We need a wafer transfer robot for 200 mm wafers, for the people who build inspection tools and still have operators loading by hand. It takes wafers out of a 25-slot cassette (6.35 mm pitch) and carries them to stations around it, in clean air at normal pressure. It has to know which slots are full before it picks, and nothing may shed particles onto the wafers. Plan on 400 a year. I'd like parts and assembly to stay under 5,000 euros.

It hangs in a 215.9 mm hole in the tool's deck, on three M6 threads equally spaced on a 228.6 mm circle. There's 410 mm below the deck's top face, not counting our plugs, and it should weigh under 18 kg so two people can lower it in. From the middle of the hole it must reach out at least 430 mm, travel 160 mm up and down, and turn through 300 degrees. With a wafer on board I want 225 mm/s vertically, 320 degrees/s turning, and 600 mm/s at the fastest point of reaching out. A wafer is only 53 g, but some customers use carriers of 0.45 kg, and those shouldn't make it droop more than 0.5 mm. It also has to bear 2.27 kg for calibration fixtures. If the power fails it may sink 0.25 mm at most. The lift must be greasable without taking the robot out of the deck.

It runs from our existing controller: three two-wire 24 V servo channels (3 A continuous, 8 A peak) with encoder inputs, plus a stop circuit. Its cables end in a 25-pin D-sub and an 8W8 D-sub. The tool supplies vacuum at 0.7 bar below atmosphere in 3.2 mm hose.

**Design reasoning**

**What the cassette and the deck ask**

Twenty-five slots span 24 × 6.35 = 152 mm, and picking needs a little more. The fixture weighs 2.27 × 9.81 = 22.3 N. That load sizes the strength; the 0.45 kg carrier sizes the stiffness.

**Getting a wafer out and back**

1. *A two-link arm driven by belts.* A straight slide with a 209 mm blade would need 430 − 209 = 221 mm of travel, so about 280 mm of open rail would turn at wafer height. A motor in each joint also loses: motor, gearhead and encoder are 125 mm long, and the links are only 32 and 21 mm deep with their covers. Two equal links of 133.35 mm plus the blade reach 476 mm.

2. *Pulleys keep the blade straight.* A 64-tooth pulley fixed to the column drives 32 teeth at the elbow. A 24-tooth pulley on the elbow's post drives 48 at the wrist. The elbow turns back twice as fast as the shoulder, so one motor moves the blade along a line. The post pulley sits on a taper, so the heading is set with the belts taut.

3. *Belts sized at the peaks.* At the elbow, the peaks of rotation and reach give (4.8 + 6.5) / 2 = 5.65 N m, or 370 N at 15.3 mm radius. The 10 mm AT3 belt bears 380 N. The outer belt sees 4.8 / 0.0229 = 210 N. Your controller's 8 A would more than double them, so its current limits must be set to 4 A for reach and 3.2 A for rotation.

4. *Matched bearing pairs at every pivot.* With the fixture at full reach, 22.3 N × 0.444 m = 9.9 N m. Leaving out the arm's weight and the belts' pull, this puts 354 N on each shoulder bearing, 28 mm apart. The elbow's bearings, 22 mm apart, see 315 N, and the wrist's, 13 mm apart, 304 N. Links are pocketed from solid, and stay solid wherever the parts inside need no room.

**Three axes from one motor size**

5. *One 50 W brushed servo for all axes.* It suits two-wire channels, draws 2.7 A, gives 0.11 N m and runs to 4,500 rpm. The cost aim favours one motor type, and planetary gearheads over strain-wave ones.

6. *Reach.* The motor hangs inside the column with a 50:1 gearhead, so rotation leaves reach unchanged. It gives 0.11 × 50 × 0.8 = 4.4 N m, 6.5 at peak. Swinging the fixture at 360 degrees/s with the links overlapped pulls 2.27 × 6.28² × 0.177 = 15.9 N outward. Through the arm's 0.267 m that needs 4.2 N m; the hand's own pull comes on top, within the peak.

7. *Rotation.* A 12:1 gearhead and a 25:100 belt make 48:1, for 4 N m rated. Bringing the fixture to 360 degrees/s in 0.25 s takes 0.071 kg m² × 25 rad/s² = 1.8 N m; the rest is for arm and rotor. Eight pinion teeth in mesh bear 240 N against a peak pull of 100 N.

8. *Lift.* The moving parts weigh an estimated 7 kg, so with the fixture the lift holds 91 N. A toothed belt on a 15-tooth T5 pulley would need 1.1 N m, ten times the motor's torque, and so a third gearhead. A screw of 2 mm lead would need 6,750 rpm for 225 mm/s. A 12 × 5 ball screw, belted 1:1, gives 120 N and reaches 254 mm/s at 3,050 rpm. Two 15 mm profile rails guide the carriage.

9. *Height.* The rotation motor hangs from the carriage, and stops 11 mm above the bottom plate. Plate 14, gap 11, motor set 125 and stroke 178 make 328 mm. The remaining 37 mm hold the motor plate, pinion and top plate.

10. *Power failure.* A power-off brake of 0.4 N m sits on the screw, good for 2π × 0.4 / 0.005 = 500 N. Limit switches conduct while in range, so a broken lead also opens the stop circuit.

**Holding and finding wafers**

11. *A 2.5 mm stainless blade.* It leaves 3.1 mm of the 5.6 mm between two wafers. The fixture bends it with 2.6 N m at the tie screws. Leaving out countersinks and channel pocket, 26.8 mm of width remains: 93 MPa, against about 205 at yield.

12. *Suction from a groove of about 164 mm².* At 0.7 bar it pulls 11 N. A wafer in a full-speed swing needs 0.4 N sideways, or 0.9 N with the arm stretched out.

13. *A laser scanner beside the wrist* looks along the blade and maps the slots as the lift passes them.

**Keeping dirt and cables in**

14. *No contact seal round the column.* It passes the flange with 0.5 mm all round. Six 10 mm vents in the bottom plate have four times that area, so displaced air leaves under the deck. They also admit the driver for the four flange screws that go in from below.

15. *Lines roll or wind.* Seven lines form a flat band that rolls at 26 mm radius, eight times its thickness. Four go on through a three-turn coil in the rotation spindle. Hose and arm cable have another coil round the reach shaft. At the elbow a bent steel tube carries the vacuum over the turning pulley, and soft hose takes the twist. A bonding lead drains the blade's charge through 1 megohm.

16. *A service panel that slides off four shoulder screws.* Those screws lie inside the deck's bore, and only steady the panel. Its lower screws carry its 0.7 kg, so it is held by hand as the last one comes out; it then slides down and bares the grease nipple.

**Making 400 a year**

Castings would need tooling spread over few parts, and their bearing seats would still be machined. So none of the made parts is cast or moulded.

- Milled from 6061, which keeps the mass down: bottom, top, lift drive and rotation motor plates, uprights, carriage, nut holder, guide anchor, links, bridge, scanner housing and lid. Pocket corners are rounded for the cutter, and the fits that place each link's two joints are cut in one set-up.
- Turned from 6061: flange, column, shoulder housing, reach motor plate, bearing retainer, end ring, rotation spindle and arm pulleys. Teeth are hobbed.
- Turned from 303: reach shaft, pivot spindles, posts, studs, nuts and spacers. Spacers are ground to length, so a tight nut leaves the bearings' preload alone.
- Laser-cut: cover and panel in 304, then rolled; flags, cable guard, channel strip, tube tab and blade in 304, the lift flag then bent and the blade milled; link covers and joint caps in 5052; the cable guide in 5052, then bent.
- Others: acetal cable clamps are milled, the elbow tube is bent and brazed to its tab, and the board is etched and populated.
- Bought: motors, gearheads, ball screw, rails, brake, bearings, belts, drive pulleys, idlers, buffers, switches, scanner, valve, fittings and connectors.

**Putting it together**

1. Fit connectors, valve and board to the bottom plate, then set the lift drive on its posts and stand the upright with the lift switches.
2. Build the carriage on the other upright with rotation drive and column, and lower it onto the bottom plate. Tighten the second guide block, nut holder and, last, ball nut where they stand.
3. Add brake, top plate with cable guide, and flange.
4. Lower the shoulder with its reach motor into the column.
5. Fit the open inner link, lay in its belt, then add flag, switches, bridge and idler.
6. Fit the outer link and belt, set the heading, and tighten the post nut.
7. Add hand, lid, panel and cover.

**Check against the brief**

- Deck: met. The body measures 205.7 mm over its screw heads for the 215.9 mm hole, hangs 365 mm deep of the 410 allowed, and has three 6.6 mm holes on 228.6 mm.
- Mass: 15 kg by estimate; to be weighed.
- Reach 476 mm to the blade's tip and 444 to the wafer's centre (430 asked), lift 178 mm (160), rotation 335 degrees (300): met.
- Speed: the motors allow 254 mm/s, 360 degrees/s and 0.267 × π = 0.84 m/s of reach. Loaded moves are to be tested.
- Droop with 0.45 kg: about 0.4 mm by estimate; to be tested.
- 2.27 kg: the blade is strong enough; the whole arm needs a proof load. It droops about 2 mm by estimate. Suction won't hold it at speed, so before release the controller also needs a slower setting for it, or the hand a clamp, which isn't in the model yet. The 0.45 kg carrier, at 3.1 N in a full-speed swing, is near the limit of grip. It could be thrown off, so the controller gets a setting for carriers, which halves speed and acceleration and turns them only with the links overlapped, at 180 degrees/s. This setting is the default, and full speed is chosen for bare wafers only. That leaves 3.1 / 4 = 0.8 N outward and 0.45 × 25 / 2 × 0.177 = 1 N along the turn, 1.3 N together.
- Sinking at power loss: about 0.1 mm by estimate; to be tested.
- Slot mapping and particles: to be tested.
- Greasing in the deck: met for the ball screw, through its nipple. It stays open for the guide blocks, which have none: they need nipples or grease lines within reach behind the panel.
- Controller and vacuum: met for current, connectors and hose, with 2.7 A a motor of the 3 A allowed, both D-subs and 3.2 mm hose. Please confirm that your controller can also supply 24 V at 0.5 A, read our encoders, switches and scanner, and set the brake through its stop circuit. The interface board's circuit is to be tested.
- Cost: not costed; parts and assembly have to be priced against the 5,000 euros. One motor type, planetary gearheads and no casting or moulding tools serve it.

Open weak spots: the inner belt has only 10 N in hand at coinciding peaks, and its set tension of 140 N leaves one side slack above 280 N. Its idler must be turned to set 185 N instead, which keeps that side from going slack up to the peak of 370 N. Changing the rotation belt means taking off arm and flange. The body hangs by that flange. With all six screws driven from below, undoing them there would let it fall, so two opposite ones go in from above. Undoing those as well would still drop it, so the robot is lifted out of the deck before the belt is changed. The flange must carry a warning of this beside those two screws, which the model lacks. The twisting hoses are renewed with the belts. Rotation and reach have no holding brake.

We can't release the robot until your controller has the setting for carriers and the fixture is slowed or clamped, because without these either could be thrown at someone. Is the slower turn acceptable to your customers who use carriers?

design.py (build123d, millimetres) builds the pieces and their assembly, and ends with product, the parts list, where each made piece names the folder of its shop programs. Its other words: bodies: what moves as one, the first standing still; joins: how the copies of a body hold; joints: a tree, each at 0 in the pose drawn; couples: gears, screws, belts and cables; cables: drawn only; order: each copy with the way it comes from, and how far; show: about six seconds of the product at work; stands: false if it is held, hung or bolted down; mounted: what a wall, door or bench holds; in_place: wound, tied or threaded where it sits; yearly: how many are made in a year; spec: the ratings, loads, sizes and flows of such a product; drives: what moves each axis; tools: tool points with their payload; unit: two parts of one bought reducer or screw. Part 1 of 4:

FILE: design.py
"""Three-axis atmospheric wafer transfer robot: lift, rotation and a belted two-link arm with a vacuum blade."""

import math
from dataclasses import dataclass
from functools import cache

from build123d import *


# ---------------------------------------------------------------- sizes

# Axes
LINK = 133.35
STROKE, PAYLOAD = 178, 2.27
LIFT_HOME, LIFT_TRIP, OVERRUN = 15, 1, 2  # the home edge above the lowest point; how far past each end a limit trips, and the buffers stand
SWEEP, MID_HEADING = 335, 270  # the dead zone of the rotation lies behind the robot
HEADING, REACH = 228, -12  # the blade's direction, and the shoulder's angle from the overlapped pose

# Shop practice
EDGE = 0.3  # lead-in and edge break
SLIP = 0.04  # play of a spigot in its seat
GRIP = 0.01  # interference of a bearing ring that no cap clamps
NIP = 0.3  # how far a stack of bearing rings stands proud, so that its cap bears on the rings
PITCH = {2.5: 0.45, 3: 0.5, 4: 0.7, 5: 0.8, 6: 1}
CLEARANCE = {2.5: 2.9, 3: 3.4, 4: 4.5, 5: 5.5, 6: 6.6}
COUNTERBORE = {3: 6.5, 4: 8, 5: 9.5}
DOWEL_D, DOWEL_L, DOWEL_GRIP = 4, 12, 0.03

# Body
BODY_D, COVER_T, COVER_GAP = 202, 1.2, 0.5
PLATE_D = BODY_D - 2 * COVER_T
BOTTOM_T, TOP_T = 14, 10
FLANGE_Z, FLANGE_D, FLANGE_T, BEVEL_W, BEVEL_H = 365, 254, 13, 7, 3
TOP_Z = FLANGE_Z - TOP_T
OPENING_D, FLANGE_PILOT, COLUMN_GAP = 102, 2, 0.5
MOUNT_CIRCLE, LEVEL_ANGLE, MOUNT_OFFSET = 228.6, 76.5, 7.5
COVER_ANGLE, COVER_SCREWS, COVER_ROWS, COVER_HOLE = 21.5, 12, (5.5, 360), 3.8
PANEL_ANGLE, PANEL_ARC = 96.5, 110  # the service panel at the back
PANEL_SHOULDER, PANEL_SLOT, PANEL_LEAD_IN = (4, COVER_T + 0.2), 4.4, 1  # its upper screws lie in the deck's bore and stay in: it hangs on their shoulders
FLANGE_SCREW_R, FLANGE_SCREW_ANGLES, VENT_D = 91, ((30, 120, 150, 335), (60, 240)), 10  # four screws from below; two from above, which still hold the body if those are undone

# Frame and guides
UPRIGHT_X, UPRIGHT_Y, UPRIGHT_H = (38, 66), (54, 72), TOP_Z - BOTTOM_T
UPRIGHT_SCREWS, UPRIGHT_DOWELS = [(44, 64), (60, 64)], [(52, 60), (52, 68)]
RAIL_X, RAIL_Y, RAIL_W, RAIL_H, RAIL_L, RAIL_PITCH, RAIL_HOLES = 58, 56, 15, 10, 310, 40, 8  # MGN15
BLOCK_W, BLOCK_L, BLOCK_H, BLOCK_BODY, BLOCK_HOLES = 32, 58.8, 16, 12, 25  # MGN15H
SWITCH_Y, LIFT_FLAG_Z, LIFT_FLAG_H, LIFT_FLAG_X, LIFT_FLAG_SET = 59, 126, 20, -24, 2

# Connector recess and what stands on the bottom plate
RECESS, RECESS_DEPTH = (-12, -47, 44, 31), 9
SIGNAL_SUB, POWER_SUB = (-2, -8, 47.04), (20, -8, 63.5)  # x, y, screw spacing of D-sub shells B and C
SUB_CUT_OUTS, SUB_REARS, SUB_TAPER = [(44.3, 13, 2.1), (60.7, 13, 2.1)], [(41.3, 10.7, 2.7), (57.7, 10.7, 2.7)], 10  # IEC 60807, front-mounted: length, height, radius
INLET_AT, VALVE_AT, VALVE_ANGLE, VALVE_HOLES = (38, -18), (52, -58), 45, 36
GAUGE_X, GAUGE_D, GAUGE_L, GAUGE_LEAD = -9, 10, 13, 13  # the vacuum switch hangs through the plate, and is set from below
BOARD_AT, BOARD_W, BOARD_L, BOARD_T, BOARD_POST, BOARD_INSET, BOARD_HOLE = (-43, -4), 50, 96, 1.6, 10, 4, 3.2  # board and screws lift out in front of the rail

# The lift's loop is a bonded flat band of seven lines, which rolls at over eight times its thickness
HOSE_BEND = 3.15  # radius of every bend of hose or cable, in diameters
LINE, LEAD, WIRE, FINE_WIRE = 3.2, 2, 1.6, 1  # diameters: hose and cables of the band, fixed leads, short leads, and the scanner's flexing lead in the arm
LOOP = ["reach encoder", "arm", "rotation switches", "rotation motor", "rotation encoder", "hose", "reach motor"]
LOOP_X, LOOP_R, LOOP_PITCH = -71, 26, LINE + 0.1
LOOP_SPARE = 20  # straight band between the carriage's clamp and the arch, at the top of the stroke
CLAMP_L, CLAMP_H, CLAMP_T, CLAMP_SCREWS, CLAMP_GROOVE = 38, 10, 7, 31, (23.5, LINE - 0.2)
GUIDE_Y, GUIDE_T, GUIDE_R, GUIDE_H, GUIDE_FOOT, GUIDE_CLAMP_Z = 18, 3, 4, UPRIGHT_H - 1, 18, (180, 78)
TAIL_W, TAIL_TOP, TAIL_SET = 18, 72, 2  # below its clamps the guide narrows to pass the board
ANCHOR_W, ANCHOR_L, ANCHOR_H, ANCHOR_SCREW_Z, ANCHOR_SCREW_X = 20, 12, 14, 8, 6
GUARD_Y, GUARD_H, GUARD_T = GUIDE_Y - CLAMP_GROOVE[1] - 2 * LOOP_R, 75, 2  # guide and guard back the loop's two legs
COIL_R, COIL_Z, COIL_TURNS, COIL_BEND = 12.5, (104, 150), 3, 17  # the four lines that go on into the column
CONNECTOR_X, CONNECTOR_W, CONNECTOR_H, CONNECTOR_EAR, CONNECTOR_POSTS = (-49, -26), 15, 8, 2, [(-45.5, 11), (-45.5, -11)]
TIE_W, TIE_T, TIE_BAY = 2.5, 1, (12.3, 6.4)  # the bay takes the four lines beside the reach encoder

# Lift drive
SCREW_Y, SCREW_D, SCREW_LEAD, SCREW_Z = 72, 12, 5, 28
DRIVE_ANGLE, DRIVE_CENTRES, DRIVE_POST, DECK_T, DRIVE_H = -48.5, 102.5, 35, 6, 19  # the posts leave 12 under the pulleys, for the belt to pass
DRIVE_Z = BOTTOM_T + DRIVE_POST
DRIVE_TAIL, DRIVE_EAR_R, NUT_ROOM, KEY_HOLE = 26, 7, 23, 7
DRIVE_POST_D, POST_SPIGOT = 12, (8, 2)  # the spigots sit in bored seats, and so place the screw's fixed bearing
DRIVE_POSTS = [(0, 27), (0, -27), (DRIVE_CENTRES + DRIVE_TAIL, 0)]  # all outside the belt, which comes off between them
RETAINER_D, RETAINER_T, RETAINER_CIRCLE = 40, 3, 33
BUFFER_D, BUFFER_H, BUFFER_R, BUFFER_ANGLES, TOP_BUFFERS = 12, 25, 27, (0, 205), [(-58, 33.5), (58, 33.5)]
NUT_D, NUT_L, NUT_CIRCLE, NUT_FLANGE, NUT_FLATS = 24, 21, 32, 10, 30  # ball nut 1205
NUT_PLAY, GREASE_BORE, NIPPLE_Z = 0.5, 14, 5.5  # the nut finds its own centre: its screws are the lift's last
HOLDER_H, HOLDER_W, HOLDER_FOOT, HOLDER_BACK, HOLDER_SCREW_X, HOLDER_SCREW_Z = 32, 32, (58, 6), 89, 24, (13, 26)  # the screws' heads pass the lift switches by 2
HOLDER_PAD_H, HOLDER_PAD_D = 8, BUFFER_D + 2
BRAKE_D, BRAKE_H, BRAKE_HUB, BRAKE_CIRCLE = 38, 22, 6, 30

# Motors and gearheads
MOTOR_D, MOTOR_L, GEARHEAD_L, ENCODER_D, ENCODER_L, MOTOR_CIRCLE, MOTOR_PILOT, SHAFT_L = 40, 65, 44, 30, 16, 32, 20, 24
ROTATION_GEAR, REACH_GEAR, TAKE_UP = 12, 50, 3
PLUG_X, PLUG_Y, PLUG_L, PLUG_H = 17.2, 2, 8, 4.4  # the keyed plugs of motor and encoder lie side by side behind the can

# Carriage
CARRIAGE_Z, CARRIAGE_H, CARRIAGE_D, CARRIAGE_W, EAR_T, CARRIAGE_CIRCLE, CARRIAGE_LIP = 90, 60, 79, 148, 13, 72, 3
CARRIAGE_BACK = RAIL_Y - BLOCK_H
SHELF_X, SHELF_Y, SHELF_H, SHELF_FRONT, SHELF_ARM_W, CARRIAGE_R = -49, -48, 12, (-44, -20), 12, 7.5
LIFT_FLAG_FOOT, LIFT_FLAG_LEG, LIFT_FLAG_REACH, LIFT_FLAG_R = 5, -9.5, SWITCH_Y - 1.5 - CARRIAGE_BACK, 1
MOTOR_PLATE_Z, MOTOR_PLATE_D, MOTOR_PLATE_T, ROTATION_CENTRES = CARRIAGE_Z + CARRIAGE_H, 94, 6, 72.75
WAVE_SPRING = (64.5, 60, 1.5)  # outside, bore and fitted height; 3 when free
STOP_R, STOP_ANGLE, STOP_PIN_D, STOP_PIN_L, STOP_PROUD, STOP_BUFFER = 40.5, 45, 5, (20, 16), (7.5, 6), (11, 7)  # pin and buffer meet 1.2 degrees past each end

# Optical switches: radius of the slot's floor and angle; each flag has an inner track for the limits and an outer one for home
ROTATION_LIMIT, ROTATION_HOME, REACH_LIMIT, REACH_HOME = (41, 236), (44, 216), (38, 3), (41, -16)
BEAM, TRACK_LAP, ROTATION_TRIP, REACH_TRIP = 5.5, 1.3, SWEEP / 2 + 0.5, 91

# Column
COLUMN_D, COLUMN_TOP, COLLAR_D, COLLAR_H = 74, 384.5, 81, 10
COLUMN_Z, COLUMN_SEAT, COLUMN_BORE, COLUMN_CIRCLE = 176, 60, 59, 67
SPINDLE_Z, SPINDLE_BORE, SPINDLE_CIRCLE, ROTATION_BELT_Z = CARRIAGE_Z + CARRIAGE_LIP, 36, 43, 170
END_RING_D, END_RING_H, END_RING_BORE, FLAG_T = 58, 7.5, 32, 1
SHOULDER_Z, SKIRT_D, SKIRT_BORE, SKIRT_CIRCLE, NOTCH_W, NOTCH_H, KEY_NOTCH_H = 314, 58, 46, 52, 18, 14, 19
SHOULDER_BEARINGS_Z, PULLEY_PILOT, PULLEY_CIRCLE, REACH_PLATE_T = (358, 386), (44, 1.5), 50, 5
REACH_SHAFT_Z, SHAFT_FLANGE_D, SHAFT_CIRCLE, SHAFT_PILOT, SHAFT_BORE = 316, 38, 29, 20, 14
WINDOW_Z, WINDOW_X, SHAFT_SEAT, KEY_W, KEY_TO = (334, 350), 3.5, 10.02, 3, 6.4
HUB_D, HUB_SLIT, HUB_SCREW_X, HUB_SCREW_Z, HUB_SCREW_SEAT = 23, 1, 8, (4.5, 13), 3.5  # the reach shaft's clamp hub
REACH_FLAG_ANGLES, FLAG_SET = (90, 180, 270), 5
REACH_STOP_R, REACH_STOP_ANGLE, REACH_BUFFER, LUG_W, LUG_R = 33, 107, (8, 5), 8, 31  # buffer and lug meet 3 degrees past each end of the reach

# Links
SHOULDER_R, JOINT_R, LINK_COVER_T, CAP_T = COLLAR_D / 2, 27.5, 2, 2.5
INNER_Z, INNER_H, OUTER_Z, OUTER_H, ELBOW_HUB_D = 395, 30, 432, 19, 43
INNER_COVER_SCREWS, OUTER_COVER_SCREWS = [(13, 34.5), (13, -34.5), (106, 25.5), (106, -25.5)], [(-23, 0), (85, 23.5), (85, -23.5)]

# Inside the links: all that the belt, its idler and the hose don't need is left solid, against twist
INNER_FLOOR, OUTER_FLOOR, SEAT_FLOOR, LOBE_R, POCKET_R = 6, 4, 2.5, 3.5, 4.5
INNER_TRACK, OUTER_TRACK, ELBOW_ROOM_R, HUB_ROOM_R = (32.5, 17.2), (13.4, 25), 24, 22.5  # the wall's radius at each end of the belt
INNER_ISLAND = [(38, -21.6, 3), (109, -13.4, 1.5), (109, 3.5, 1.5), (88, -2.2, 15), (38, 14, 3)]
OUTER_ISLANDS = [[(16, -8.2, 1), (36, -9.9, 1), (36, -0.8, 1), (16, 4.5, 1)], [(79, -13.7, 1), (107, -16.1, 2), (107, 9.5, 2), (79, -2.5, 1)]]
FLAG_ROOM_R, FLAG_ROOM_Z, PEDESTAL, PEDESTAL_END = 37.5, 16.5, 13, 60
BRIDGE_Z, BRIDGE_SKIN, BRIDGE_END, BRIDGE_FORK, BRIDGE_CHANNEL = 21, 1.5, 61, (29, 36), (8, 4.5)
BRIDGE_SCREWS = [(27, 32.4), (27, -32.4), (55, 29.4), (55, -29.4)]
HOSE_ANGLE, HOSE_SLOT, HOSE_DIVE, HOSE_GROOVE = 9, (26, 6), (58, 1), 2
ARM_CONNECTOR, ARM_CONNECTOR_AT, COUPLER_X, COUPLER_W, HAND_CONNECTOR, HAND_CONNECTOR_AT = (8, 12, 5), (68, -2), -64, 4.4, (4, 9, 2.5), (0, -27)

# A rigid tube on the outer link carries the vacuum out of the elbow's post and over its pulley, which turn under it
TUBE_D, TUBE_WALL, TUBE_R, TUBE_Z, TUBE_DROP, TUBE_RUN, TUBE_ANGLE = 2.4, 0.3, 5, 17.3, 11, 38, -13
TAB_X, TAB_Y, TAB_T, TAB_SCREWS = (16.5, 30.5), (-2.2, 7.8), 1, [(20, 4.4), (27, 4.4)]
TAB_Z = TUBE_Z - TUBE_D / 2 - TAB_T

# Idlers: a turn of the stud about its offset screw takes the belt's path from 0.9 under its length to 2.1 over
INNER_IDLER, OUTER_IDLER, ECCENTRIC = (88, 14), (62, 8), 2.5
IDLER_D, IDLER_W, IDLER_BORE, IDLER_FLANGE, STUD_HEAD, STUD_KEY_HOLE = 20, 12, 10, 22, (13, 2.3), (2, 4)

# Elbow and wrist; heights are counted from the spindle's seat
SPINDLE_FLANGE, SPINDLE_PILOT, PIVOT_CIRCLE, CAP_CIRCLE = (36, 3), 16, 28, 45
PIVOT_BEARING_Z, ELBOW_BEARING_Z, WRIST_BEARING_Z, RING_NUT_H = 4, 26, 17, 4.5
PIVOT_NUT_D, PIVOT_NUT_SLOT, PIVOT_LAND, PIVOT_BORE, PIVOT_FLARE = 21, (2.5, 1), 17.5, 9, (13, 2.5, 8)
ELBOW_HUB_H, ELBOW_NECK_D, ELBOW_PILOT, ELBOW_CIRCLE = 8, 27.5, 27, 36
POST_D, POST_Z, POST_TAPER, POST_NUT_Z, POST_NUT_D, POST_NUT_H = 12, (36, 43.5, 48.5), 1 / 5, 45, 16.5, 4
WRIST_HUB_D, WRIST_PILOT, BLADE_CIRCLE = 41.5, 28, 35.31

# Timing belts (pitch, width, back, pulley's undersize, tooth's height, width at its root and at its tip) and tooth counts
# 10 AT3 bears 380 N. Rotation at its peak pulls 210 N in the outer belt, and with reach at its peak 370 N in the inner one.
# The rotation's pinion has 8 teeth in mesh, which bear 30 N each at its speed: 2.4 times the 100 N of its peak.
AT3, T5 = (3, 10, 0.8, 0.41, 1.1, 2.53, 1.5), (5, 10, 0.85, 0.85, 1.2, 2.65, 1.78)
SHOULDER_TEETH, ELBOW_TEETH, POST_TEETH, WRIST_TEETH, ROTATION_TEETH, PINION_TEETH, LIFT_TEETH = 64, 32, 24, 48, 100, 25, 15
INNER_FACE, OUTER_FACE, DRIVE_FACE, PINION_HUB = (6.5, 17.5), (4.7, 15.3), 12, 6  # the arm's faces, above each link's underside

# Hand
BLADE_Z, BLADE_T, BLADE_ROOT_W, BLADE_W, BLADE_TIP_W, BLADE_L = 456.5, 2.5, 46, 60, 54, 209
BLADE_FLARE, BLADE_TAPER, FORK_X, FORK_R = (70, 120), 178, 207, 24
PORT_AT, PAD_R, PAD_ARC, PAD_W, PAD_DEPTH, PORT_D = (59, -11), 30, 100, 3, 0.4, 2
CHANNEL_W, CHANNEL_DEPTH, STRIP_W, STRIP_T = 3, 1.5, 8, 0.5
HOUSING_H, HOUSING_FRONT, HOUSING_SIDE, HOUSING_STEP, HOUSING_CORNER = 19.5, 66, -66, 3.5, 12
HOUSING_BORE, HOUSING_FOOT, BLADE_ROOT_SEAT = 24, -30, BLADE_ROOT_W + 0.2
LID_T, LID_FRONT, LID_SIDE = 5, 73, -70
HOUSING_FLOOR, BLADE_TIES = 5.5, [(61, 18), (61, -18)]
LID_SCREWS, LID_FLUSH_SCREWS = [(57, -59), (-3, -59)], [(56, 20), (-22.5, -20)]
LENS_Y, LENS_Z, LENS_D, WIRE_HOLE, WIRE_HOLE_D, PLUG_AT = -41, 10.5, 9, (-12, -2), 3.4, (31, -2)
SCANNER_X, SCANNER_W, SCANNER_H, SCANNER_SCREWS = (24, 59), 24, 12, [(30, -41), (50, -41)]
SEAL_D, SEAL_DEPTH = 6.2, 0.8  # seat of an O-ring 4 x 1
HOSE_HOLE_D, BOOT_D, BOOT_H, HOSE_RISE = 9, 12, 7.5, 4.5  # the hose leaves the lid through an angled grommet
BOND_AT, BOND_WINDOW, LUG_D, LUG_L, LUG_T = (30, 2), (13, 9), 6, 9, 0.8  # the blade's bonding lug, in a window of the housing's floor

# Ball bearings: bore, outside, width, outside of the inner ring
B71810, B71805, B71802, B7000, B608 = (50, 65, 7, 55), (25, 37, 7, 28.8), (15, 24, 5, 17.9), (10, 26, 8, 15), (8, 22, 7, 12.5)
FLOATING_SEAT = B608[2] + 1

# DIN 981 lock nuts: thread, pitch, outside, height, land
KM0, KM5 = (10, 0.75, 18, 4, 13.5), (25, 1.5, 38, 7, 32)

# Sockets of the interface board: JST series, pins, x, y. Like sockets have like pin-outs, and the supply's plug fits no other
SOCKETS = {
    "rotation encoder": ("PH", 5, -19, -30), "rotation switches": ("PH", 4, -19, -16), "arm": ("PH", 6, -19, -1), "reach encoder": ("PH", 5, -19, 15),
    "upper limit": ("PH", 3, -19, 31), "lift home": ("PH", 3, -9, 31), "lower limit": ("PH", 3, 1, 33), "brake": ("PH", 2, -9, 20), "lift encoder": ("PH", 5, 19, 31),
    "supply": ("XH", 2, 19, -34), "valve": ("PH", 2, 10, -33), "vacuum switch": ("PH", 3, 1, -33),
}
JST = {"PH": (2, 3.9, 4.5, 8), "XH": (2.5, 4.9, 5.75, 9.8)}  # pitch, length beyond the end pins, width, height with the plug in
HEADER_AT, HEADER_H = (18, -2), 12

# ---------------------------------------------------------------- places

INNER_ANGLE = HEADING - 90 + REACH
OUTER_ANGLE = HEADING + 90 - REACH
FLIP = Rot(180, 0, 0)
DRIVE = Pos(0, SCREW_Y, DRIVE_Z) * Rot(0, 0, DRIVE_ANGLE)
LIFT_MOTOR = DRIVE * Pos(DRIVE_CENTRES, 0, DECK_T) * FLIP
LIFT_CASE = LIFT_MOTOR * Rot(0, 0, 45)
CARRIAGE = Pos(0, 0, CARRIAGE_Z)
MOTOR_PLATE = Pos(0, 0, MOTOR_PLATE_Z)
ROTATION_MOTOR = MOTOR_PLATE * Pos(0, -ROTATION_CENTRES)
COLUMN = Rot(0, 0, HEADING - 90)
SHOULDER = COLUMN * Pos(0, 0, SHOULDER_Z)
REACH_PLATE = SHOULDER * Pos(0, 0, -REACH_PLATE_T)
ARM = Rot(0, 0, INNER_ANGLE)
REACH_SHAFT = ARM * Pos(0, 0, REACH_SHAFT_Z)
INNER = ARM * Pos(0, 0, INNER_Z)
BRIDGE = INNER * Pos(0, 0, BRIDGE_Z)
ELBOW_POST = INNER * Pos(LINK, 0, SEAT_FLOOR)
ELBOW = ELBOW_POST * Rot(0, 0, OUTER_ANGLE - INNER_ANGLE)
OUTER = ELBOW * Pos(0, 0, OUTER_Z - INNER_Z - SEAT_FLOOR)
TUBE = Rot(0, 0, TUBE_ANGLE)  # in the outer link
WRIST_POST = OUTER * Pos(LINK, 0, SEAT_FLOOR)
WRIST = WRIST_POST * Rot(0, 0, HEADING - OUTER_ANGLE)
PIVOT = Pos(LINK, 0) * Rot(0, 0, HOSE_ANGLE)  # in a link: the hose comes along its -x
HAND = WRIST * Pos(0, 0, BLADE_Z - OUTER_Z - SEAT_FLOOR)
LID = HAND * Pos(0, 0, HOUSING_H)
LID_HOSE, LID_HOSE_L = LID * Pos(0, 0, LID_T) * Rot(0, 0, math.degrees(math.atan2(*PORT_AT[::-1]))), math.hypot(*PORT_AT)
UPRIGHTS = [Pos(0, 0, BOTTOM_T), Pos(0, 0, TOP_Z) * Rot(0, 180, 0)]
RAILS = [Location(Plane((x, RAIL_Y, BOTTOM_T + UPRIGHT_H / 2), (0, 0, 1), (0, -1, 0))) for x in (RAIL_X, -RAIL_X)]
BLOCKS = [Location(Plane((x, RAIL_Y, CARRIAGE_Z + CARRIAGE_H / 2), (0, 0, 1), (0, -1, 0))) for x in (RAIL_X, -RAIL_X)]
BALL_NUT = Pos(0, SCREW_Y, CARRIAGE_Z + HOLDER_H)
BRAKE = Pos(0, SCREW_Y, TOP_Z)
VALVE = Pos(*VALVE_AT, BOTTOM_T) * Rot(0, 0, VALVE_ANGLE)
GAUGE = VALVE * Pos(GAUGE_X, 0) * FLIP
BOARD = Pos(*BOARD_AT, BOTTOM_T + BOARD_POST)
GUIDE = Location(Plane((LOOP_X, GUIDE_Y, TOP_Z), (0, -1, 0), (0, 0, -1)))
ANCHOR = Pos(LOOP_X - (CLAMP_L - TAIL_W) / 2, GUIDE_Y + GUIDE_T + ANCHOR_L / 2, BOTTOM_T)
GUARD = Location(Plane((LOOP_X, GUARD_Y, CARRIAGE_Z + SHELF_H / 2), (1, 0, 0), (0, -1, 0)))
CLAMPS = [*[Location(Plane((LOOP_X, GUIDE_Y, z), (1, 0, 0), (0, -1, 0))) for z in GUIDE_CLAMP_Z], GUARD * FLIP]
ARCH_Z = GUARD.position.Z + STROKE / 2 + LOOP_SPARE  # the centre of the loop's arch, which rises half as far as the carriage
CONNECTOR = Pos(0, 0, CARRIAGE_Z - BOARD_POST) * FLIP
LIFT_FLAG = Pos(LIFT_FLAG_X, CARRIAGE_BACK, LIFT_FLAG_Z)
LIFT_BEAMS = [LIFT_FLAG_Z + z for z in (LIFT_HOME, -LIFT_TRIP, LIFT_FLAG_H + STROKE + LIFT_TRIP)]  # home, lower limit, upper limit
LIFT_SWITCHES = [Location(Plane((-UPRIGHT_X[0], SWITCH_Y, z), (0, 1, 0), (1, 0, 0))) for z in LIFT_BEAMS]
ROTATION_SWITCHES = [Rot(0, 0, angle) * Pos(radius, 0) * FLIP for radius, angle in (ROTATION_HOME, ROTATION_LIMIT)]
REACH_SWITCHES = [Rot(0, 0, angle) * Pos(radius, 0, PEDESTAL) for radius, angle in (REACH_HOME, REACH_LIMIT)]
SWITCH_HOLES = [Pos(8, 4), Pos(8, -4)]
END_RING = COLUMN * Pos(0, 0, SPINDLE_Z - END_RING_H)
SHOULDER_PULLEY = COLUMN * Pos(0, 0, COLUMN_TOP + COLLAR_H)
SHOULDER_PULLEY_H = INNER_Z + INNER_FACE[1] - COLUMN_TOP - COLLAR_H
LIFT_PULLEYS = [DRIVE * Pos(x, 0, -2) * FLIP for x in (0, DRIVE_CENTRES)]
PINION = Pos(0, -ROTATION_CENTRES, ROTATION_BELT_Z - DRIVE_FACE / 2 - 1 - PINION_HUB)
INLET = Pos(*INLET_AT, BOTTOM_T) * Rot(0, 0, -90)


def polar(radius, angle):
    return radius * math.cos(math.radians(angle)), radius * math.sin(math.radians(angle))


def circle(diameter, count, start=0, centre=(0, 0)):
    return [(centre[0] + x, centre[1] + y) for x, y in (polar(diameter / 2, start + k * 360 / count) for k in range(count))]


def within(place, points):
    """The x and y of points that are given in a place's own frame."""
    return [tuple((place * Pos(*p)).position)[:2] for p in points]


def both_sides(points):
    return [(s * x, y) for s in (1, -1) for x, y in points]


def on_top(z, points):
    return [Pos(x, y, z) for x, y in points]


def under(z, points):
    return [Pos(x, y, z) * FLIP for x, y in points]


def facing(way, points):
    return [Location(Plane(p, z_dir=way)) for p in points]


def radial(radius, z, angles):
    return [Rot(0, 0, a) * Pos(radius, 0, z) * Rot(0, 90, 0) for a in angles]


# ---------------------------------------------------------------- features


@dataclass
class Holes:
    """Like holes. Each place lies on the face, with its z axis pointing out of it."""

    places: list
    d: float
    depth: float  # of the full diameter
    blind: bool = False
    tap: float = 0
    tap_depth: float = 0
    sink: float = 0  # diameter of a 90 degree countersink
    bore: tuple = (0, 0)  # diameter and depth of a counterbore
    reamed: bool = False

    def seats(self, *frames):
        """Where the heads of the screws bear."""
        return [frame * place * Pos(0, 0, -self.bore[1]) for frame in frames or [Pos()] for place in self.places]


def clear(size, places, depth, sunk=False, recess=0):
    return Holes(places, CLEARANCE[size], depth, sink=round(2.24 * size, 2) * sunk, bore=(COUNTERBORE[size], recess) if recess else (0, 0))


def tapped(size, places, depth, through=False):
    core = round(size - PITCH[size], 2)
    return Holes(places, core, depth if through else depth + 3 * PITCH[size], not through, size, depth)


def pinned(size, places, depth, blind=False):
    """A press fit for a pin."""
    return Holes(places, size - DOWEL_GRIP, depth, blind, reamed=True)


def dowelled(places, depth=0):
    """A slip fit through a plate of that depth, or else a blind press fit for half a dowel."""
    return Holes(places, DOWEL_D + 0.02, depth, reamed=True) if depth else pinned(DOWEL_D, places, DOWEL_L / 2 + 1.5, True)


def revolved(points):
    """The solid that an outline of (radius, z) sweeps about z."""
    with BuildPart() as part:
        with BuildSketch(Plane.XZ):
            Polygon(*dict.fromkeys(points), align=None)
        revolve(axis=Axis.Z)
    return part.part


def ring(outside, bore, z0, z1, edge=0.0):
    r, b = outside / 2, bore / 2
    e = edge if bore else 0
    return revolved([(b + e, z0), (r - edge, z0), (r, z0 + edge), (r, z1 - edge), (r - edge, z1), (b + e, z1), (b, z1 - e), (b, z0 + e)])


def drill(holes):
    for h in holes.values():
        r = h.d / 2
        outer = h.tap / 2 or r
        mouth = [(outer, 0)]
        if h.sink:
            mouth = [(h.sink / 2, 0), (outer, outer - h.sink / 2)]
        if h.bore[1]:
            mouth = [(h.bore[0] / 2, 0), (h.bore[0] / 2, -h.bore[1]), (outer, -h.bore[1])]
        thread = [(outer, -h.tap_depth), (r, -h.tap_depth)] if h.tap and h.blind else []
        end = [(r, -h.depth), (0, -h.depth - 0.3 * h.d)] if h.blind else [(outer, -h.depth), (0, -h.depth)]
        tool = revolved([(0, 0), *mouth, *thread, *end])
        with Locations(*h.places):
            add(tool, mode=Mode.SUBTRACT)


def lathe_outline(outside, inside=(), start=0, lead=None):
    """The outer and inner line of a turned piece as (radius, z), both rising, with every sharp edge broken.
    A step is (diameter, z of its end), a cone (diameter, end diameter, z); lead gives chamfers of another size, or 0 for none, by (diameter, z)."""
    lines = []
    for steps, side in ((outside, 1), (inside, -1)):
        z, points, line = start, [], []
        for step in steps:
            points += [(step[0] / 2, z), (step[-2] / 2, z := step[-1])]
        points = list(dict.fromkeys(points))
        ends = [(p[0] - 5 * side, p[1]) for p in (points[0], points[-1])] if points else [None, None]
        for before, (r, z), after in zip([ends[0], *points], points, [*points[1:], ends[1]]):
            a, b = Vector(before) - Vector(r, z), Vector(after) - Vector(r, z)
            size = (lead or {}).get((2 * r, z), min(EDGE, a.length / 2.5, b.length / 2.5))
            if abs(a.dot(b)) < 1e-9 and side * a.cross(b).Z < 0:
                line += [(round(r + size * v.X / v.length, 4), round(z + size * v.Y / v.length, 4)) for v in (a, b)]
            else:
                line.append((r, z))
        lines.append(line)
    return lines[0], lines[1] or [(0, start), (0, outside[-1][-1])]


def turned(outline):
    return revolved(outline[0] + outline[1][::-1])


def rounded(*corners):
    """A polygon from its corners (x, y, radius), anticlockwise."""
    with BuildSketch() as sketch:
        Polygon(*[c[:2] for c in corners], align=None)
        for x, y, radius in corners:
            if radius:
                fillet(sketch.vertices().sort_by_distance((x, y, 0))[0], radius)
    return sketch.sketch


def link_outline(r0, r1, length):
    """Two circles on the x axis and the tangents between them."""
    angle = math.degrees(math.acos((r0 - r1) / length))
    (x0, y0), (x1, y1) = polar(r0, angle), polar(r1, angle)
    with BuildSketch() as sketch:
        with BuildLine():
            ThreePointArc((x0, y0), (-r0, 0), (x0, -y0))
            Line((x0, -y0), (length + x1, -y1))
            ThreePointArc((length + x1, -y1), (length + r1, 0), (length + x1, y1))
            Line((length + x1, y1), (x0, y0))
        make_face()
    return sketch.sketch


def sharp_corners(sketch):
    """The vertices at which the outline kinks."""
    def tangent(edge, vertex):
        return edge.tangent_at(0 if (edge @ 0 - Vector(vertex)).length < 1e-4 else 1)
    meeting = lambda v: [e for e in sketch.edges() if min((e @ 0 - Vector(v)).length, (e @ 1 - Vector(v)).length) < 1e-4]
    return [v for v in sketch.vertices() if len(two := meeting(v)) == 2 and tangent(two[0], v).cross(tangent(two[1], v)).length > 0.02]


def pulley_d(belt, teeth):
    return round(teeth * belt[0] / math.pi - belt[3], 2)


def grooves(belt, teeth):
    """The zero-gap grooves of a timing pulley: each has the section of the belt's tooth, which it holds on both flanks."""
    height, root_w, tip_w = belt[4:]
    rim, flank = math.sqrt(pulley_d(belt, teeth) ** 2 - root_w ** 2) / 2, (root_w - tip_w) / 2 / height
    side = [(rim + rise, root_w / 2 + rise * flank) for rise in (-height, 0.1)]
    with BuildSketch() as sketch:
        with PolarLocations(0, teeth):
            Polygon(*[(x, -y) for x, y in side], *side[::-1], align=None)
    return sketch.sketch


def d_shape(length, height, radius):
    """The outline of a D-sub shell, along y, with its long side toward -x."""
    long = length / 2 + radius * (1 / math.tan(math.radians(45 - SUB_TAPER / 2)) - 1)
    short = long - height * math.tan(math.radians(SUB_TAPER))
    return rounded((-height / 2, -long, radius), (height / 2, -short, radius), (height / 2, short, radius), (-height / 2, long, radius))


def sector(radius, start, end):
    with BuildSketch() as sketch:
        with BuildLine():
            arc = CenterArc((0, 0), radius, start, end - start)
            Polyline(arc @ 1, (0, 0), arc @ 0)
        make_face()
    return sketch.sketch


def spacer_outline(bearing, length):
    """A tube between the inner rings of two bearings."""
    return lathe_outline([(bearing[3] - 0.3, length)], [(bearing[0] + 0.1, length)])


# ---------------------------------------------------------------- body

COVER_ANGLES = [COVER_ANGLE + k * 360 / COVER_SCREWS for k in range(COVER_SCREWS)]
LOWER_FLANGE_SCREWS, UPPER_FLANGE_SCREWS = [[polar(FLANGE_SCREW_R, a) for a in angles] for angles in FLANGE_SCREW_ANGLES]
BOARD_SCREWS = both_sides([(BOARD_W / 2 - BOARD_INSET, s * (BOARD_L / 2 - BOARD_INSET)) for s in (1, -1)])
GUIDE_SCREWS = [(GUIDE_FOOT - 6, y) for y in (12, -12)]
ANCHOR_SCREWS = both_sides([(ANCHOR_SCREW_X, 0)])
POST_SEAT = POST_SPIGOT[1] + 0.5
VALVE_SCREWS = both_sides([(VALVE_HOLES / 2, 0)])
MOTOR_SCREWS, LIFT_MOTOR_SCREWS = circle(MOTOR_CIRCLE, 4, 45), circle(MOTOR_CIRCLE, 4)
SUB_SCREWS = [(x, y + s * spacing / 2) for x, y, spacing in (SIGNAL_SUB, POWER_SUB) for s in (1, -1)]

BOTTOM_HOLES = {
    "upright screws": clear(5, under(0, both_sides(UPRIGHT_SCREWS)), BOTTOM_T, recess=8.5),
    "upright dowels": dowelled(on_top(BOTTOM_T, both_sides(UPRIGHT_DOWELS)), BOTTOM_T),
    "drive posts": tapped(4, under(0, within(DRIVE, DRIVE_POSTS)), BOTTOM_T - POST_SEAT, through=True),
    "key holes": Holes(under(0, within(LIFT_MOTOR, LIFT_MOTOR_SCREWS)), KEY_HOLE, BOTTOM_T),  # the lift belt is tensioned through them
    # A driver reaches the flange's four lower screws through these. They also let the air that the column displaces out under the deck, away from the wafers
    "vents": Holes(under(0, LOWER_FLANGE_SCREWS + UPPER_FLANGE_SCREWS), VENT_D, BOTTOM_T),
    "board posts": tapped(3, on_top(BOTTOM_T, within(BOARD, BOARD_SCREWS)), 7),
    "guide anchor": tapped(3, on_top(BOTTOM_T, within(ANCHOR, ANCHOR_SCREWS)), 7),
    "valve": tapped(3, on_top(BOTTOM_T, within(VALVE, VALVE_SCREWS)), 7),
    "jack screws": tapped(3, under(RECESS_DEPTH, SUB_SCREWS), BOTTOM_T - RECESS_DEPTH, through=True),
    "vacuum inlet": tapped(5, on_top(BOTTOM_T, [INLET_AT]), BOTTOM_T - RECESS_DEPTH, through=True),
    "cover screws": tapped(3, radial(PLATE_D / 2, COVER_ROWS[0], COVER_ANGLES), 6),
}


def make_bottom_plate():
    x0, y0, x1, y1 = RECESS
    with BuildPart() as part:
        with BuildSketch():
            Circle(PLATE_D / 2)
            for sub, cut_out in zip((SIGNAL_SUB, POWER_SUB), SUB_CUT_OUTS):  # standard cut-outs for D-sub shells B and C
                with Locations(sub[:2]):
                    add(d_shape(*cut_out), mode=Mode.SUBTRACT)
            with Locations(*within(VALVE, [(GAUGE_X, 0)])):  # for the vacuum switch and its lead
                add(link_outline(GAUGE_D / 2 + 1, 3.5, GAUGE_LEAD), rotation=VALVE_ANGLE - 90, mode=Mode.SUBTRACT)
        extrude(amount=BOTTOM_T)
        extrude(rounded((x0, y0, 8), (x1, y0, 8), (x1, y1, 8), (x0, y1, 8)), RECESS_DEPTH, mode=Mode.SUBTRACT)
        with Locations(*on_top(BOTTOM_T, within(DRIVE, DRIVE_POSTS))):  # seats of the drive posts
            Cylinder(POST_SPIGOT[0] / 2, 2 * POST_SEAT, mode=Mode.SUBTRACT)
        drill(BOTTOM_HOLES)
    return part.part


TOP_HOLES = {
    "upright screws": clear(5, on_top(TOP_T, both_sides(UPRIGHT_SCREWS)), TOP_T, recess=5.5),
    "upright dowels": dowelled(under(0, both_sides(UPRIGHT_DOWELS)), TOP_T),
    "flange screws": clear(5, under(0, LOWER_FLANGE_SCREWS), TOP_T),
    "upper flange screws": tapped(5, on_top(TOP_T, UPPER_FLANGE_SCREWS), TOP_T, through=True),
    "brake screws": clear(3, on_top(TOP_T, circle(BRAKE_CIRCLE, 3, 90, (0, SCREW_Y))), TOP_T, sunk=True),
    "buffers": tapped(4, under(0, TOP_BUFFERS), TOP_T, through=True),
    "cable guide": tapped(4, under(0, within(GUIDE, GUIDE_SCREWS)), TOP_T, through=True),
    "cover screws": tapped(3, radial(PLATE_D / 2, COVER_ROWS[1] - TOP_Z, COVER_ANGLES), 6),
}


def make_top_plate():
    with BuildPart() as part:
        with BuildSketch():
            Circle(PLATE_D / 2)
            add(link_outline(OPENING_D / 2, 18, ROTATION_CENTRES), rotation=-90, mode=Mode.SUBTRACT)  # the rotation belt rises to 2 below it
        extrude(amount=TOP_T)
        with BuildSketch():
            with Locations((0, SCREW_Y)):
                Circle(B608[1] / 2)
        extrude(amount=FLOATING_SEAT, mode=Mode.SUBTRACT)
        drill(TOP_HOLES)
    return part.part


FLANGE_OUTLINE = lathe_outline([(OPENING_D - SLIP, 0), (FLANGE_D, FLANGE_T - BEVEL_H), (FLANGE_D, FLANGE_D - 2 * BEVEL_W, FLANGE_T)],
                               [(COLUMN_D + 2 * COLUMN_GAP, FLANGE_T)], -FLANGE_PILOT)
FLANGE_HOLES = {
    "mounting holes": clear(6, on_top(FLANGE_T, circle(MOUNT_CIRCLE, 3, LEVEL_ANGLE + MOUNT_OFFSET)), FLANGE_T),
    "levelling screws": tapped(6, on_top(FLANGE_T, circle(MOUNT_CIRCLE, 3, LEVEL_ANGLE)), FLANGE_T, through=True),
    "top plate": tapped(5, under(0, LOWER_FLANGE_SCREWS), 7.5),
    "upper screws": clear(5, on_top(FLANGE_T, UPPER_FLANGE_SCREWS), FLANGE_T, recess=5.5),
}


def make_flange():
    with BuildPart() as part:
        add(turned(FLANGE_OUTLINE))
        drill(FLANGE_HOLES)
    return part.part


SEAM = math.degrees(COVER_GAP / (BODY_D / 2))
COVER_SPAN = (PANEL_ANGLE + PANEL_ARC / 2 + SEAM, 360 - PANEL_ARC - 2 * SEAM)
PANEL_SPAN = (PANEL_ANGLE - PANEL_ARC / 2, PANEL_ARC)
COVER_Z = (COVER_GAP, FLANGE_Z - COVER_GAP)


def shell_angles(span):
    return [a for a in COVER_ANGLES if (a - span[0]) % 360 < span[1]]


def panel_slot():
    """An open slot with a flared mouth, from a screw's place toward -x."""
    r, edge = PANEL_SLOT / 2, COVER_Z[1] - COVER_ROWS[1]
    with BuildSketch() as sketch:
        Circle(r)
        side = [(0, r), (PANEL_LEAD_IN - edge, r), (-edge - 1, r + PANEL_LEAD_IN + 1)]
        Polygon(*side, *[(x, -y) for x, y in side[::-1]], align=None)
    return sketch.sketch


def shell(span, hung=False):
    with BuildPart() as part:
        with BuildSketch(Plane.XZ.rotated((0, 0, span[0]))):
            with Locations((PLATE_D / 2, COVER_Z[0])):
                Rectangle(COVER_T, COVER_Z[1] - COVER_Z[0], align=Align.MIN)
        revolve(axis=Axis.Z, revolution_arc=span[1])
        chamfer(part.faces().sort_by(SortBy.AREA)[-1].edges(), EDGE)  # hands meet the outer skin's rims and seams
        lower, upper = [radial(BODY_D / 2, z, shell_angles(span)) for z in COVER_ROWS]
        drill({"screws": Holes(lower if hung else lower + upper, COVER_HOLE, 2 * COVER_T)})
        for place in upper if hung else ():
            extrude(place * panel_slot(), 2 * COVER_T, -place.z_axis.direction, mode=Mode.SUBTRACT)
    return part.part


def make_cover():
    return shell(COVER_SPAN)


def make_service_panel():  # with its lower screws out, it slides down off the upper ones, so the robot is greased where it hangs
    return shell(PANEL_SPAN, hung=True)


RAIL_SCREWS = [((k - (RAIL_HOLES - 1) / 2) * RAIL_PITCH, 0) for k in range(RAIL_HOLES)]
UPRIGHT_HOLES = {
    "rail screws": tapped(3, facing((0, -1, 0), [(RAIL_X, RAIL_Y, UPRIGHT_H / 2 + x) for x, _ in RAIL_SCREWS]), 8),
    "end screws": tapped(5, under(0, UPRIGHT_SCREWS) + on_top(UPRIGHT_H, UPRIGHT_SCREWS), 13),
    "end dowels": dowelled(under(0, UPRIGHT_DOWELS) + on_top(UPRIGHT_H, UPRIGHT_DOWELS)),
    "lift switches": tapped(3, [UPRIGHTS[1].inverse() * switch * hole for switch in LIFT_SWITCHES for hole in SWITCH_HOLES], 6.5),
}


def make_upright():
    (x0, x1), (y0, y1), shoulder = UPRIGHT_X, UPRIGHT_Y, RAIL_X - RAIL_W / 2
    with BuildPart() as part:
        with BuildSketch():
            Polygon((x0, y0), (shoulder, y0), (shoulder, RAIL_Y), (x1, RAIL_Y), (x1, y1), (x0, y1), align=None)
        extrude(amount=UPRIGHT_H)
        drill(UPRIGHT_HOLES)
    return part.part


CLAMP_POINTS = both_sides([(CLAMP_SCREWS / 2, 0)])
GUIDE_HOLES = {
    "foot screws": clear(4, on_top(GUIDE_T, GUIDE_SCREWS), GUIDE_T),
    "clamp screws": tapped(3, [GUIDE.inverse() * clamp * Pos(p) for clamp in CLAMPS[:2] for p in CLAMP_POINTS], GUIDE_T, through=True),
}


def guide_cuts():
    """In the guide's leg, with x down from its top: the notch over the board, and the slot for the anchor's screw."""
    with BuildSketch() as sketch:
        top, side = TOP_Z - TAIL_TOP, CLAMP_L / 2 - TAIL_W
        add(rounded((top, -CLAMP_L, 0), (GUIDE_H + 5, -CLAMP_L, 0), (GUIDE_H + 5, side, 0), (top, side, GUIDE_T)))
        with Locations((UPRIGHT_H - ANCHOR_SCREW_Z, side + TAIL_W / 2)):
            SlotCenterToCenter(TAIL_SET, CLEARANCE[4])
    return sketch.sketch


def make_cable_guide():  # it is screwed to the top plate and to its anchor on the bottom plate, and passes the carriage by 3
    t = GUIDE_T
    with BuildPart() as part:
        with BuildSketch(Plane.XZ):
            add(rounded((-t, 0, GUIDE_R + t), (GUIDE_FOOT, 0, 0), (GUIDE_FOOT, t, 0), (0, t, GUIDE_R), (0, GUIDE_H, 0), (-t, GUIDE_H, 0)))
        extrude(amount=CLAMP_L / 2, both=True)
        extrude(Rot(0, -90, 0) * guide_cuts(), t, (-1, 0, 0), mode=Mode.SUBTRACT)
        drill(GUIDE_HOLES)
    return part.part


ANCHOR_HOLES = {
    "screws": clear(3, on_top(ANCHOR_H, ANCHOR_SCREWS), ANCHOR_H),
    "cable guide": tapped(4, facing((0, -1, 0), [(0, -ANCHOR_L / 2, ANCHOR_SCREW_Z)]), ANCHOR_L, through=True),
}


def make_guide_anchor():
    with BuildPart() as part:
        with BuildSketch():
            RectangleRounded(ANCHOR_W, ANCHOR_L, 1)
        extrude(amount=ANCHOR_H)
        drill(ANCHOR_HOLES)
    return part.part


CLAMP_HOLES = {"screws": clear(3, on_top(CLAMP_T, CLAMP_POINTS), CLAMP_T)}


def make_cable_clamp():
    with BuildPart() as part:
        with BuildSketch():
            RectangleRounded(CLAMP_L, CLAMP_H, 1)
        extrude(amount=CLAMP_T)
        Box(CLAMP_GROOVE[0], CLAMP_H, 2 * CLAMP_GROOVE[1], mode=Mode.SUBTRACT)
        drill(CLAMP_HOLES)
    return part.part


def make_cable_guard():
    with BuildPart() as part:
        with BuildSketch():
            with Locations((0, -SHELF_H / 2)):
                RectangleRounded(CLAMP_L, GUARD_H, 3, align=(Align.CENTER, Align.MIN))
            with Locations(*CLAMP_POINTS):
                Circle(CLEARANCE[3] / 2, mode=Mode.SUBTRACT)
        extrude(amount=GUARD_T)
    return part.part


def make_interface_board():
    with BuildPart() as part:
        with BuildSketch():
            Rectangle(BOARD_W, BOARD_L)
            with Locations(*BOARD_SCREWS):
                Circle(BOARD_HOLE / 2, mode=Mode.SUBTRACT)
        extrude(amount=BOARD_T)
    return part.part


# ---------------------------------------------------------------- lift

RETAINER_SCREWS = circle(RETAINER_CIRCLE, 4, 45)
THRUST_SEAT = 2 * B7000[2] - NIP
DRIVE_LIP = DRIVE_H - THRUST_SEAT
BUFFER_SEAT = CARRIAGE_Z - OVERRUN - BUFFER_H - DRIVE_Z
LOWER_BUFFERS = [polar(BUFFER_R, angle) for angle in BUFFER_ANGLES]
DRIVE_HOLES = {
    "post screws": clear(4, on_top(DECK_T, DRIVE_POSTS), DECK_T - POST_SEAT),
    "retainer screws": tapped(3, on_top(DRIVE_H, RETAINER_SCREWS), 7),
    "buffers": tapped(4, on_top(BUFFER_SEAT, LOWER_BUFFERS), 8),
}


def motor_slots(screws):
    """Slots for a motor's pilot and screws, which let it slide along x to tension its belt."""
    with BuildSketch() as sketch:
        SlotCenterToCenter(TAKE_UP, MOTOR_PILOT + 0.2)
        with Locations(*screws):
            SlotCenterToCenter(TAKE_UP, CLEARANCE[3])
    return sketch.sketch


def make_lift_drive_plate():
    with BuildPart() as part:
        with BuildSketch() as deck:
            Circle(RETAINER_D / 2 + 1)
            SlotCenterToCenter(2 * DRIVE_POSTS[0][1], 2 * DRIVE_EAR_R, rotation=90)
            with Locations((DRIVE_CENTRES / 2, 0)):
                Rectangle(DRIVE_CENTRES, 32)
            with Locations((DRIVE_CENTRES, 0)):
                add(link_outline(MOTOR_D / 2 + 3, DRIVE_EAR_R, DRIVE_TAIL))
            add(link_outline(RETAINER_D / 2 + 1, HOLDER_PAD_D / 2 + 1, BUFFER_R), rotation=BUFFER_ANGLES[1])
            fillet(sharp_corners(deck), 5.5)
            add(Pos(DRIVE_CENTRES, 0) * motor_slots(LIFT_MOTOR_SCREWS), mode=Mode.SUBTRACT)
        extrude(amount=DECK_T)
        with BuildSketch():  # the bearings' boss, with a nose for each buffer
            for angle in BUFFER_ANGLES:
                add(link_outline(RETAINER_D / 2, HOLDER_PAD_D / 2, BUFFER_R), rotation=angle)
        extrude(amount=BUFFER_SEAT)
        with BuildSketch():
            Circle(RETAINER_D / 2)
        extrude(amount=DRIVE_H)
        with Locations(*DRIVE_POSTS):
            Cylinder(POST_SPIGOT[0] / 2, 2 * POST_SEAT, mode=Mode.SUBTRACT)
        with Locations((0, 0, DRIVE_H)):  # seat of the paired bearings
            CounterBoreHole(NUT_ROOM / 2, B7000[1] / 2, THRUST_SEAT)
        drill(DRIVE_HOLES)
    return part.part


DRIVE_POST_OUTLINE = lathe_outline([(POST_SPIGOT[0] - SLIP, 0), (DRIVE_POST_D, DRIVE_POST), (POST_SPIGOT[0] - SLIP, DRIVE_POST + POST_SPIGOT[1])],
                                   [(CLEARANCE[4], DRIVE_POST + POST_SPIGOT[1])], -POST_SPIGOT[1], {(CLEARANCE[4], -POST_SPIGOT[1]): 0, (CLEARANCE[4], DRIVE_POST + POST_SPIGOT[1]): 0})


def make_drive_post():
    return turned(DRIVE_POST_OUTLINE)


RETAINER_OUTLINE = lathe_outline([(RETAINER_D, RETAINER_T)], [(B7000[1] - 4, RETAINER_T)])
RETAINER_HOLES = {"screws": clear(3, on_top(RETAINER_T, RETAINER_SCREWS), RETAINER_T)}


def make_bearing_retainer():
    with BuildPart() as part:
        add(turned(RETAINER_OUTLINE))
        drill(RETAINER_HOLES)
    return part.part


NUT_SCREWS = circle(NUT_CIRCLE, 4, 45)
HOLDER_POINTS = [(s * HOLDER_SCREW_X, z) for s in (1, -1) for z in HOLDER_SCREW_Z]
HOLDER_DOWELS = both_sides([(HOLDER_SCREW_X, sum(HOLDER_SCREW_Z) / 2)])
HOLDER_HOLES = {
    "nut screws": tapped(4, on_top(HOLDER_H, within(BALL_NUT, NUT_SCREWS)), 8),
    "carriage screws": clear(4, facing((0, 1, 0), [(x, CARRIAGE_BACK + HOLDER_FOOT[1], z) for x, z in HOLDER_POINTS]), HOLDER_FOOT[1]),
    "dowels": dowelled(facing((0, 1, 0), [(x, CARRIAGE_BACK + HOLDER_FOOT[1], z) for x, z in HOLDER_DOWELS]), HOLDER_FOOT[1]),
    "grease nipple": tapped(6, facing((0, 1, 0), [(0, HOLDER_BACK, NIPPLE_Z)]), HOLDER_BACK - SCREW_Y - GREASE_BORE / 2 + 1, through=True),
}

def holder_outline(pads):
    """The nut's block and its foot, with or without the pads that land on the lower buffers."""
    foot, w, y0, y1 = HOLDER_FOOT[0] / 2, HOLDER_W / 2, CARRIAGE_BACK, CARRIAGE_BACK + HOLDER_FOOT[1]
    (_, near), (tip, far) = [(x - HOLDER_PAD_D / 2, y + s * HOLDER_PAD_D / 2) for (x, y), s in zip(within(DRIVE, LOWER_BUFFERS), (1, -1))]
    right = [(foot, near, 4), (w, near, POCKET_R)] if pads else [(foot, y1, 1), (w, y1, POCKET_R)]
    left = [(tip, HOLDER_BACK, 4), (tip, far, 4), (-w, far, POCKET_R)] if pads else [(-w, HOLDER_BACK, 4)]
    return rounded((-foot, y0, 1), (foot, y0, 1), *right, (w, HOLDER_BACK, 4), *left, (-w, y1, POCKET_R), (-foot, y1, 1))


def make_nut_holder():
    with BuildPart() as part:
        extrude(holder_outline(False), HOLDER_H, (0, 0, 1))
        extrude(holder_outline(True), HOLDER_PAD_H, (0, 0, 1))
        with Locations((0, SCREW_Y, HOLDER_H)):  # under the nut, the narrow bore leads the grease onto the screw
            CounterBoreHole(GREASE_BORE / 2, (NUT_D + NUT_PLAY) / 2, NUT_L + NUT_PLAY)
        drill(HOLDER_HOLES)
    return part.part


BLOCK_SCREWS = [(u * BLOCK_HOLES / 2, v * BLOCK_HOLES / 2) for u in (1, -1) for v in (1, -1)]
LIFT_FLAG_SCREWS = [(0, LIFT_FLAG_H / 2 + s * 5) for s in (1, -1)]
CARRIAGE_HOLES = {
    "block screws": clear(3, [CARRIAGE.inverse() * block * Pos(*p, BLOCK_H + EAR_T) for block in BLOCKS for p in BLOCK_SCREWS], EAR_T),
    "motor plate": tapped(3, on_top(CARRIAGE_H, circle(CARRIAGE_CIRCLE, 6)), 8),
    "nut holder": tapped(4, facing((0, 1, 0), [(x, CARRIAGE_BACK, z) for x, z in HOLDER_POINTS]), 8),
    "lift flag": tapped(3, facing((0, 1, 0), [(LIFT_FLAG_X, CARRIAGE_BACK, LIFT_FLAG_Z - CARRIAGE_Z + z) for _, z in LIFT_FLAG_SCREWS]), 6.5),
    "holder dowels": dowelled(facing((0, 1, 0), [(x, CARRIAGE_BACK, z) for x, z in HOLDER_DOWELS])),
    "block dowels": dowelled(facing((0, 1, 0), [(RAIL_X - (BLOCK_W + DOWEL_D) / 2, CARRIAGE_BACK, CARRIAGE_H / 2 + z) for z in (18, -18)])),  # the first block's reference edge
    "cable clamp": tapped(3, [CARRIAGE.inverse() * GUARD * Pos(*p, -CLAMP_T) for p in CLAMP_POINTS], SHELF_ARM_W - 3),
    "rotation switches": tapped(3, [switch * hole for switch in ROTATION_SWITCHES for hole in SWITCH_HOLES], 6.5),
    "connector posts": tapped(3, under(0, CONNECTOR_POSTS), 7),
    "stop pin": pinned(STOP_PIN_D, on_top(CARRIAGE_H, [polar(STOP_R, STOP_ANGLE)]), STOP_PIN_L[0] - STOP_PROUD[0] - MOTOR_PLATE_T + 1.5, True),
}


def carriage_outline(shelf):
    """The bearing barrel and its two ears, with or without the shelf for the switches and its arm for the cable clamp."""
    tip, face, back = LOOP_X - CLAMP_L / 2, GUARD_Y + CLAMP_T, GUARD_Y + CLAMP_T + SHELF_ARM_W
    with BuildSketch() as sketch:
        Circle(CARRIAGE_D / 2)
        with Locations((0, CARRIAGE_BACK - EAR_T / 2)):
            Rectangle(CARRIAGE_W, EAR_T)
        if shelf:
            add(rounded((SHELF_FRONT[0], SHELF_Y, 4), (SHELF_FRONT[1], SHELF_Y, 4), (0, SHELF_Y - SHELF_FRONT[1], 0), (0, CARRIAGE_BACK - 1, 0), (SHELF_X, CARRIAGE_BACK - 1, 0),
                        (SHELF_X, back, 0), (tip, back, 1), (tip, face, 1), (SHELF_FRONT[0], face, 0)))
        fillet([v for v in sharp_corners(sketch) if abs(v.X) < CARRIAGE_W / 2 - 1], CARRIAGE_R)
    return sketch.sketch


def make_carriage():
    with BuildPart() as part:
        extrude(carriage_outline(False), CARRIAGE_H, (0, 0, 1))
        extrude(carriage_outline(True), SHELF_H, (0, 0, 1))
        with Locations((0, 0, CARRIAGE_H)):  # one bore for both column bearings, which go in with the carriage warm
            CounterBoreHole(B71810[1] / 2 - 2, (B71810[1] - GRIP) / 2, CARRIAGE_H - CARRIAGE_LIP)
        drill(CARRIAGE_HOLES)
    return part.part


def make_lift_flag():  # it darkens the home switch at the low end, and a limit switch past either end; its slots centre the stroke between the limits
    t, x = FLAG_T, LIFT_FLAG_LEG
    with BuildPart() as part:
        extrude(rounded((x, 0, LIFT_FLAG_R + t), (LIFT_FLAG_FOOT, 0, 0), (LIFT_FLAG_FOOT, t, 0), (x + t, t, LIFT_FLAG_R),
                        (x + t, LIFT_FLAG_REACH, 0), (x, LIFT_FLAG_REACH, 0)), LIFT_FLAG_H)
        with BuildSketch(Plane.XZ):
            with Locations(*LIFT_FLAG_SCREWS):
                SlotCenterToCenter(LIFT_FLAG_SET, CLEARANCE[3], rotation=90)
        extrude(amount=-t, mode=Mode.SUBTRACT)
    return part.part


# ---------------------------------------------------------------- rotation

MOTOR_PLATE_HOLES = {
    "screws": clear(3, on_top(MOTOR_PLATE_T, circle(CARRIAGE_CIRCLE, 6)), MOTOR_PLATE_T),
    "stop pin": Holes(on_top(MOTOR_PLATE_T, [polar(STOP_R, STOP_ANGLE)]), STOP_PIN_D + 0.02, MOTOR_PLATE_T, reamed=True),
}


def make_rotation_motor_plate():  # it lies flat on the carriage, and a wave spring under it bears on the upper bearing
    with BuildPart() as part:
        with BuildSketch():
            add(link_outline(MOTOR_PLATE_D / 2, MOTOR_D / 2 + 3, ROTATION_CENTRES), rotation=-90)
            Circle(B71810[1] / 2 - 2, mode=Mode.SUBTRACT)
            add(Pos(0, -ROTATION_CENTRES) * Rot(0, 0, 90) * motor_slots(MOTOR_SCREWS), mode=Mode.SUBTRACT)
        extrude(amount=MOTOR_PLATE_T)
        drill(MOTOR_PLATE_HOLES)
    return part.part


JOURNAL_L, ROTATION_PULLEY = MOTOR_PLATE_Z - WAVE_SPRING[2] - SPINDLE_Z, (COLUMN_Z - DRIVE_FACE - SPINDLE_Z, COLUMN_Z - SPINDLE_Z)
SPINDLE_OUTLINE = lathe_outline(
    [(B71810[0], JOURNAL_L), (B71810[3] - 1, ROTATION_PULLEY[0]), (pulley_d(AT3, ROTATION_TEETH), ROTATION_PULLEY[1]), (COLUMN_SEAT - SLIP, ROTATION_PULLEY[1] + 4)],
    [(SPINDLE_BORE, ROTATION_PULLEY[0]), (SPINDLE_BORE, 52, ROTATION_PULLEY[1] + 4)], NIP, {(B71810[0], NIP): 0.8})
SPINDLE_HOLES = {
    "column screws": clear(3, under(ROTATION_PULLEY[0], circle(COLUMN_CIRCLE, 6)), DRIVE_FACE, sunk=True),
    "end ring": tapped(3, under(NIP, circle(SPINDLE_CIRCLE, 4)), 9),
    "stop pin": pinned(STOP_PIN_D, under(ROTATION_PULLEY[0], [polar(STOP_R, STOP_ANGLE + 270 - MID_HEADING)]), DRIVE_FACE),
}


def make_rotation_spindle():
    with BuildPart() as part:
        add(turned(SPINDLE_OUTLINE))
        extrude(Pos(0, 0, ROTATION_PULLEY[0]) * grooves(AT3, ROTATION_TEETH), DRIVE_FACE, (0, 0, 1), mode=Mode.SUBTRACT)
        drill(SPINDLE_HOLES)
    return part.part


SPACER_L = JOURNAL_L - 2 * B71810[2]  # the two are ground in one pass: between equal spacers, the matched bearings keep the preload that they are sold with
OUTER_SPACER_OUTLINE = lathe_outline([(B71810[1] - 0.1, SPACER_L)], [(B71810[1] - 5, SPACER_L)])
INNER_SPACER_OUTLINE = spacer_outline(B71810, SPACER_L)


def make_outer_spacer():
    return turned(OUTER_SPACER_OUTLINE)
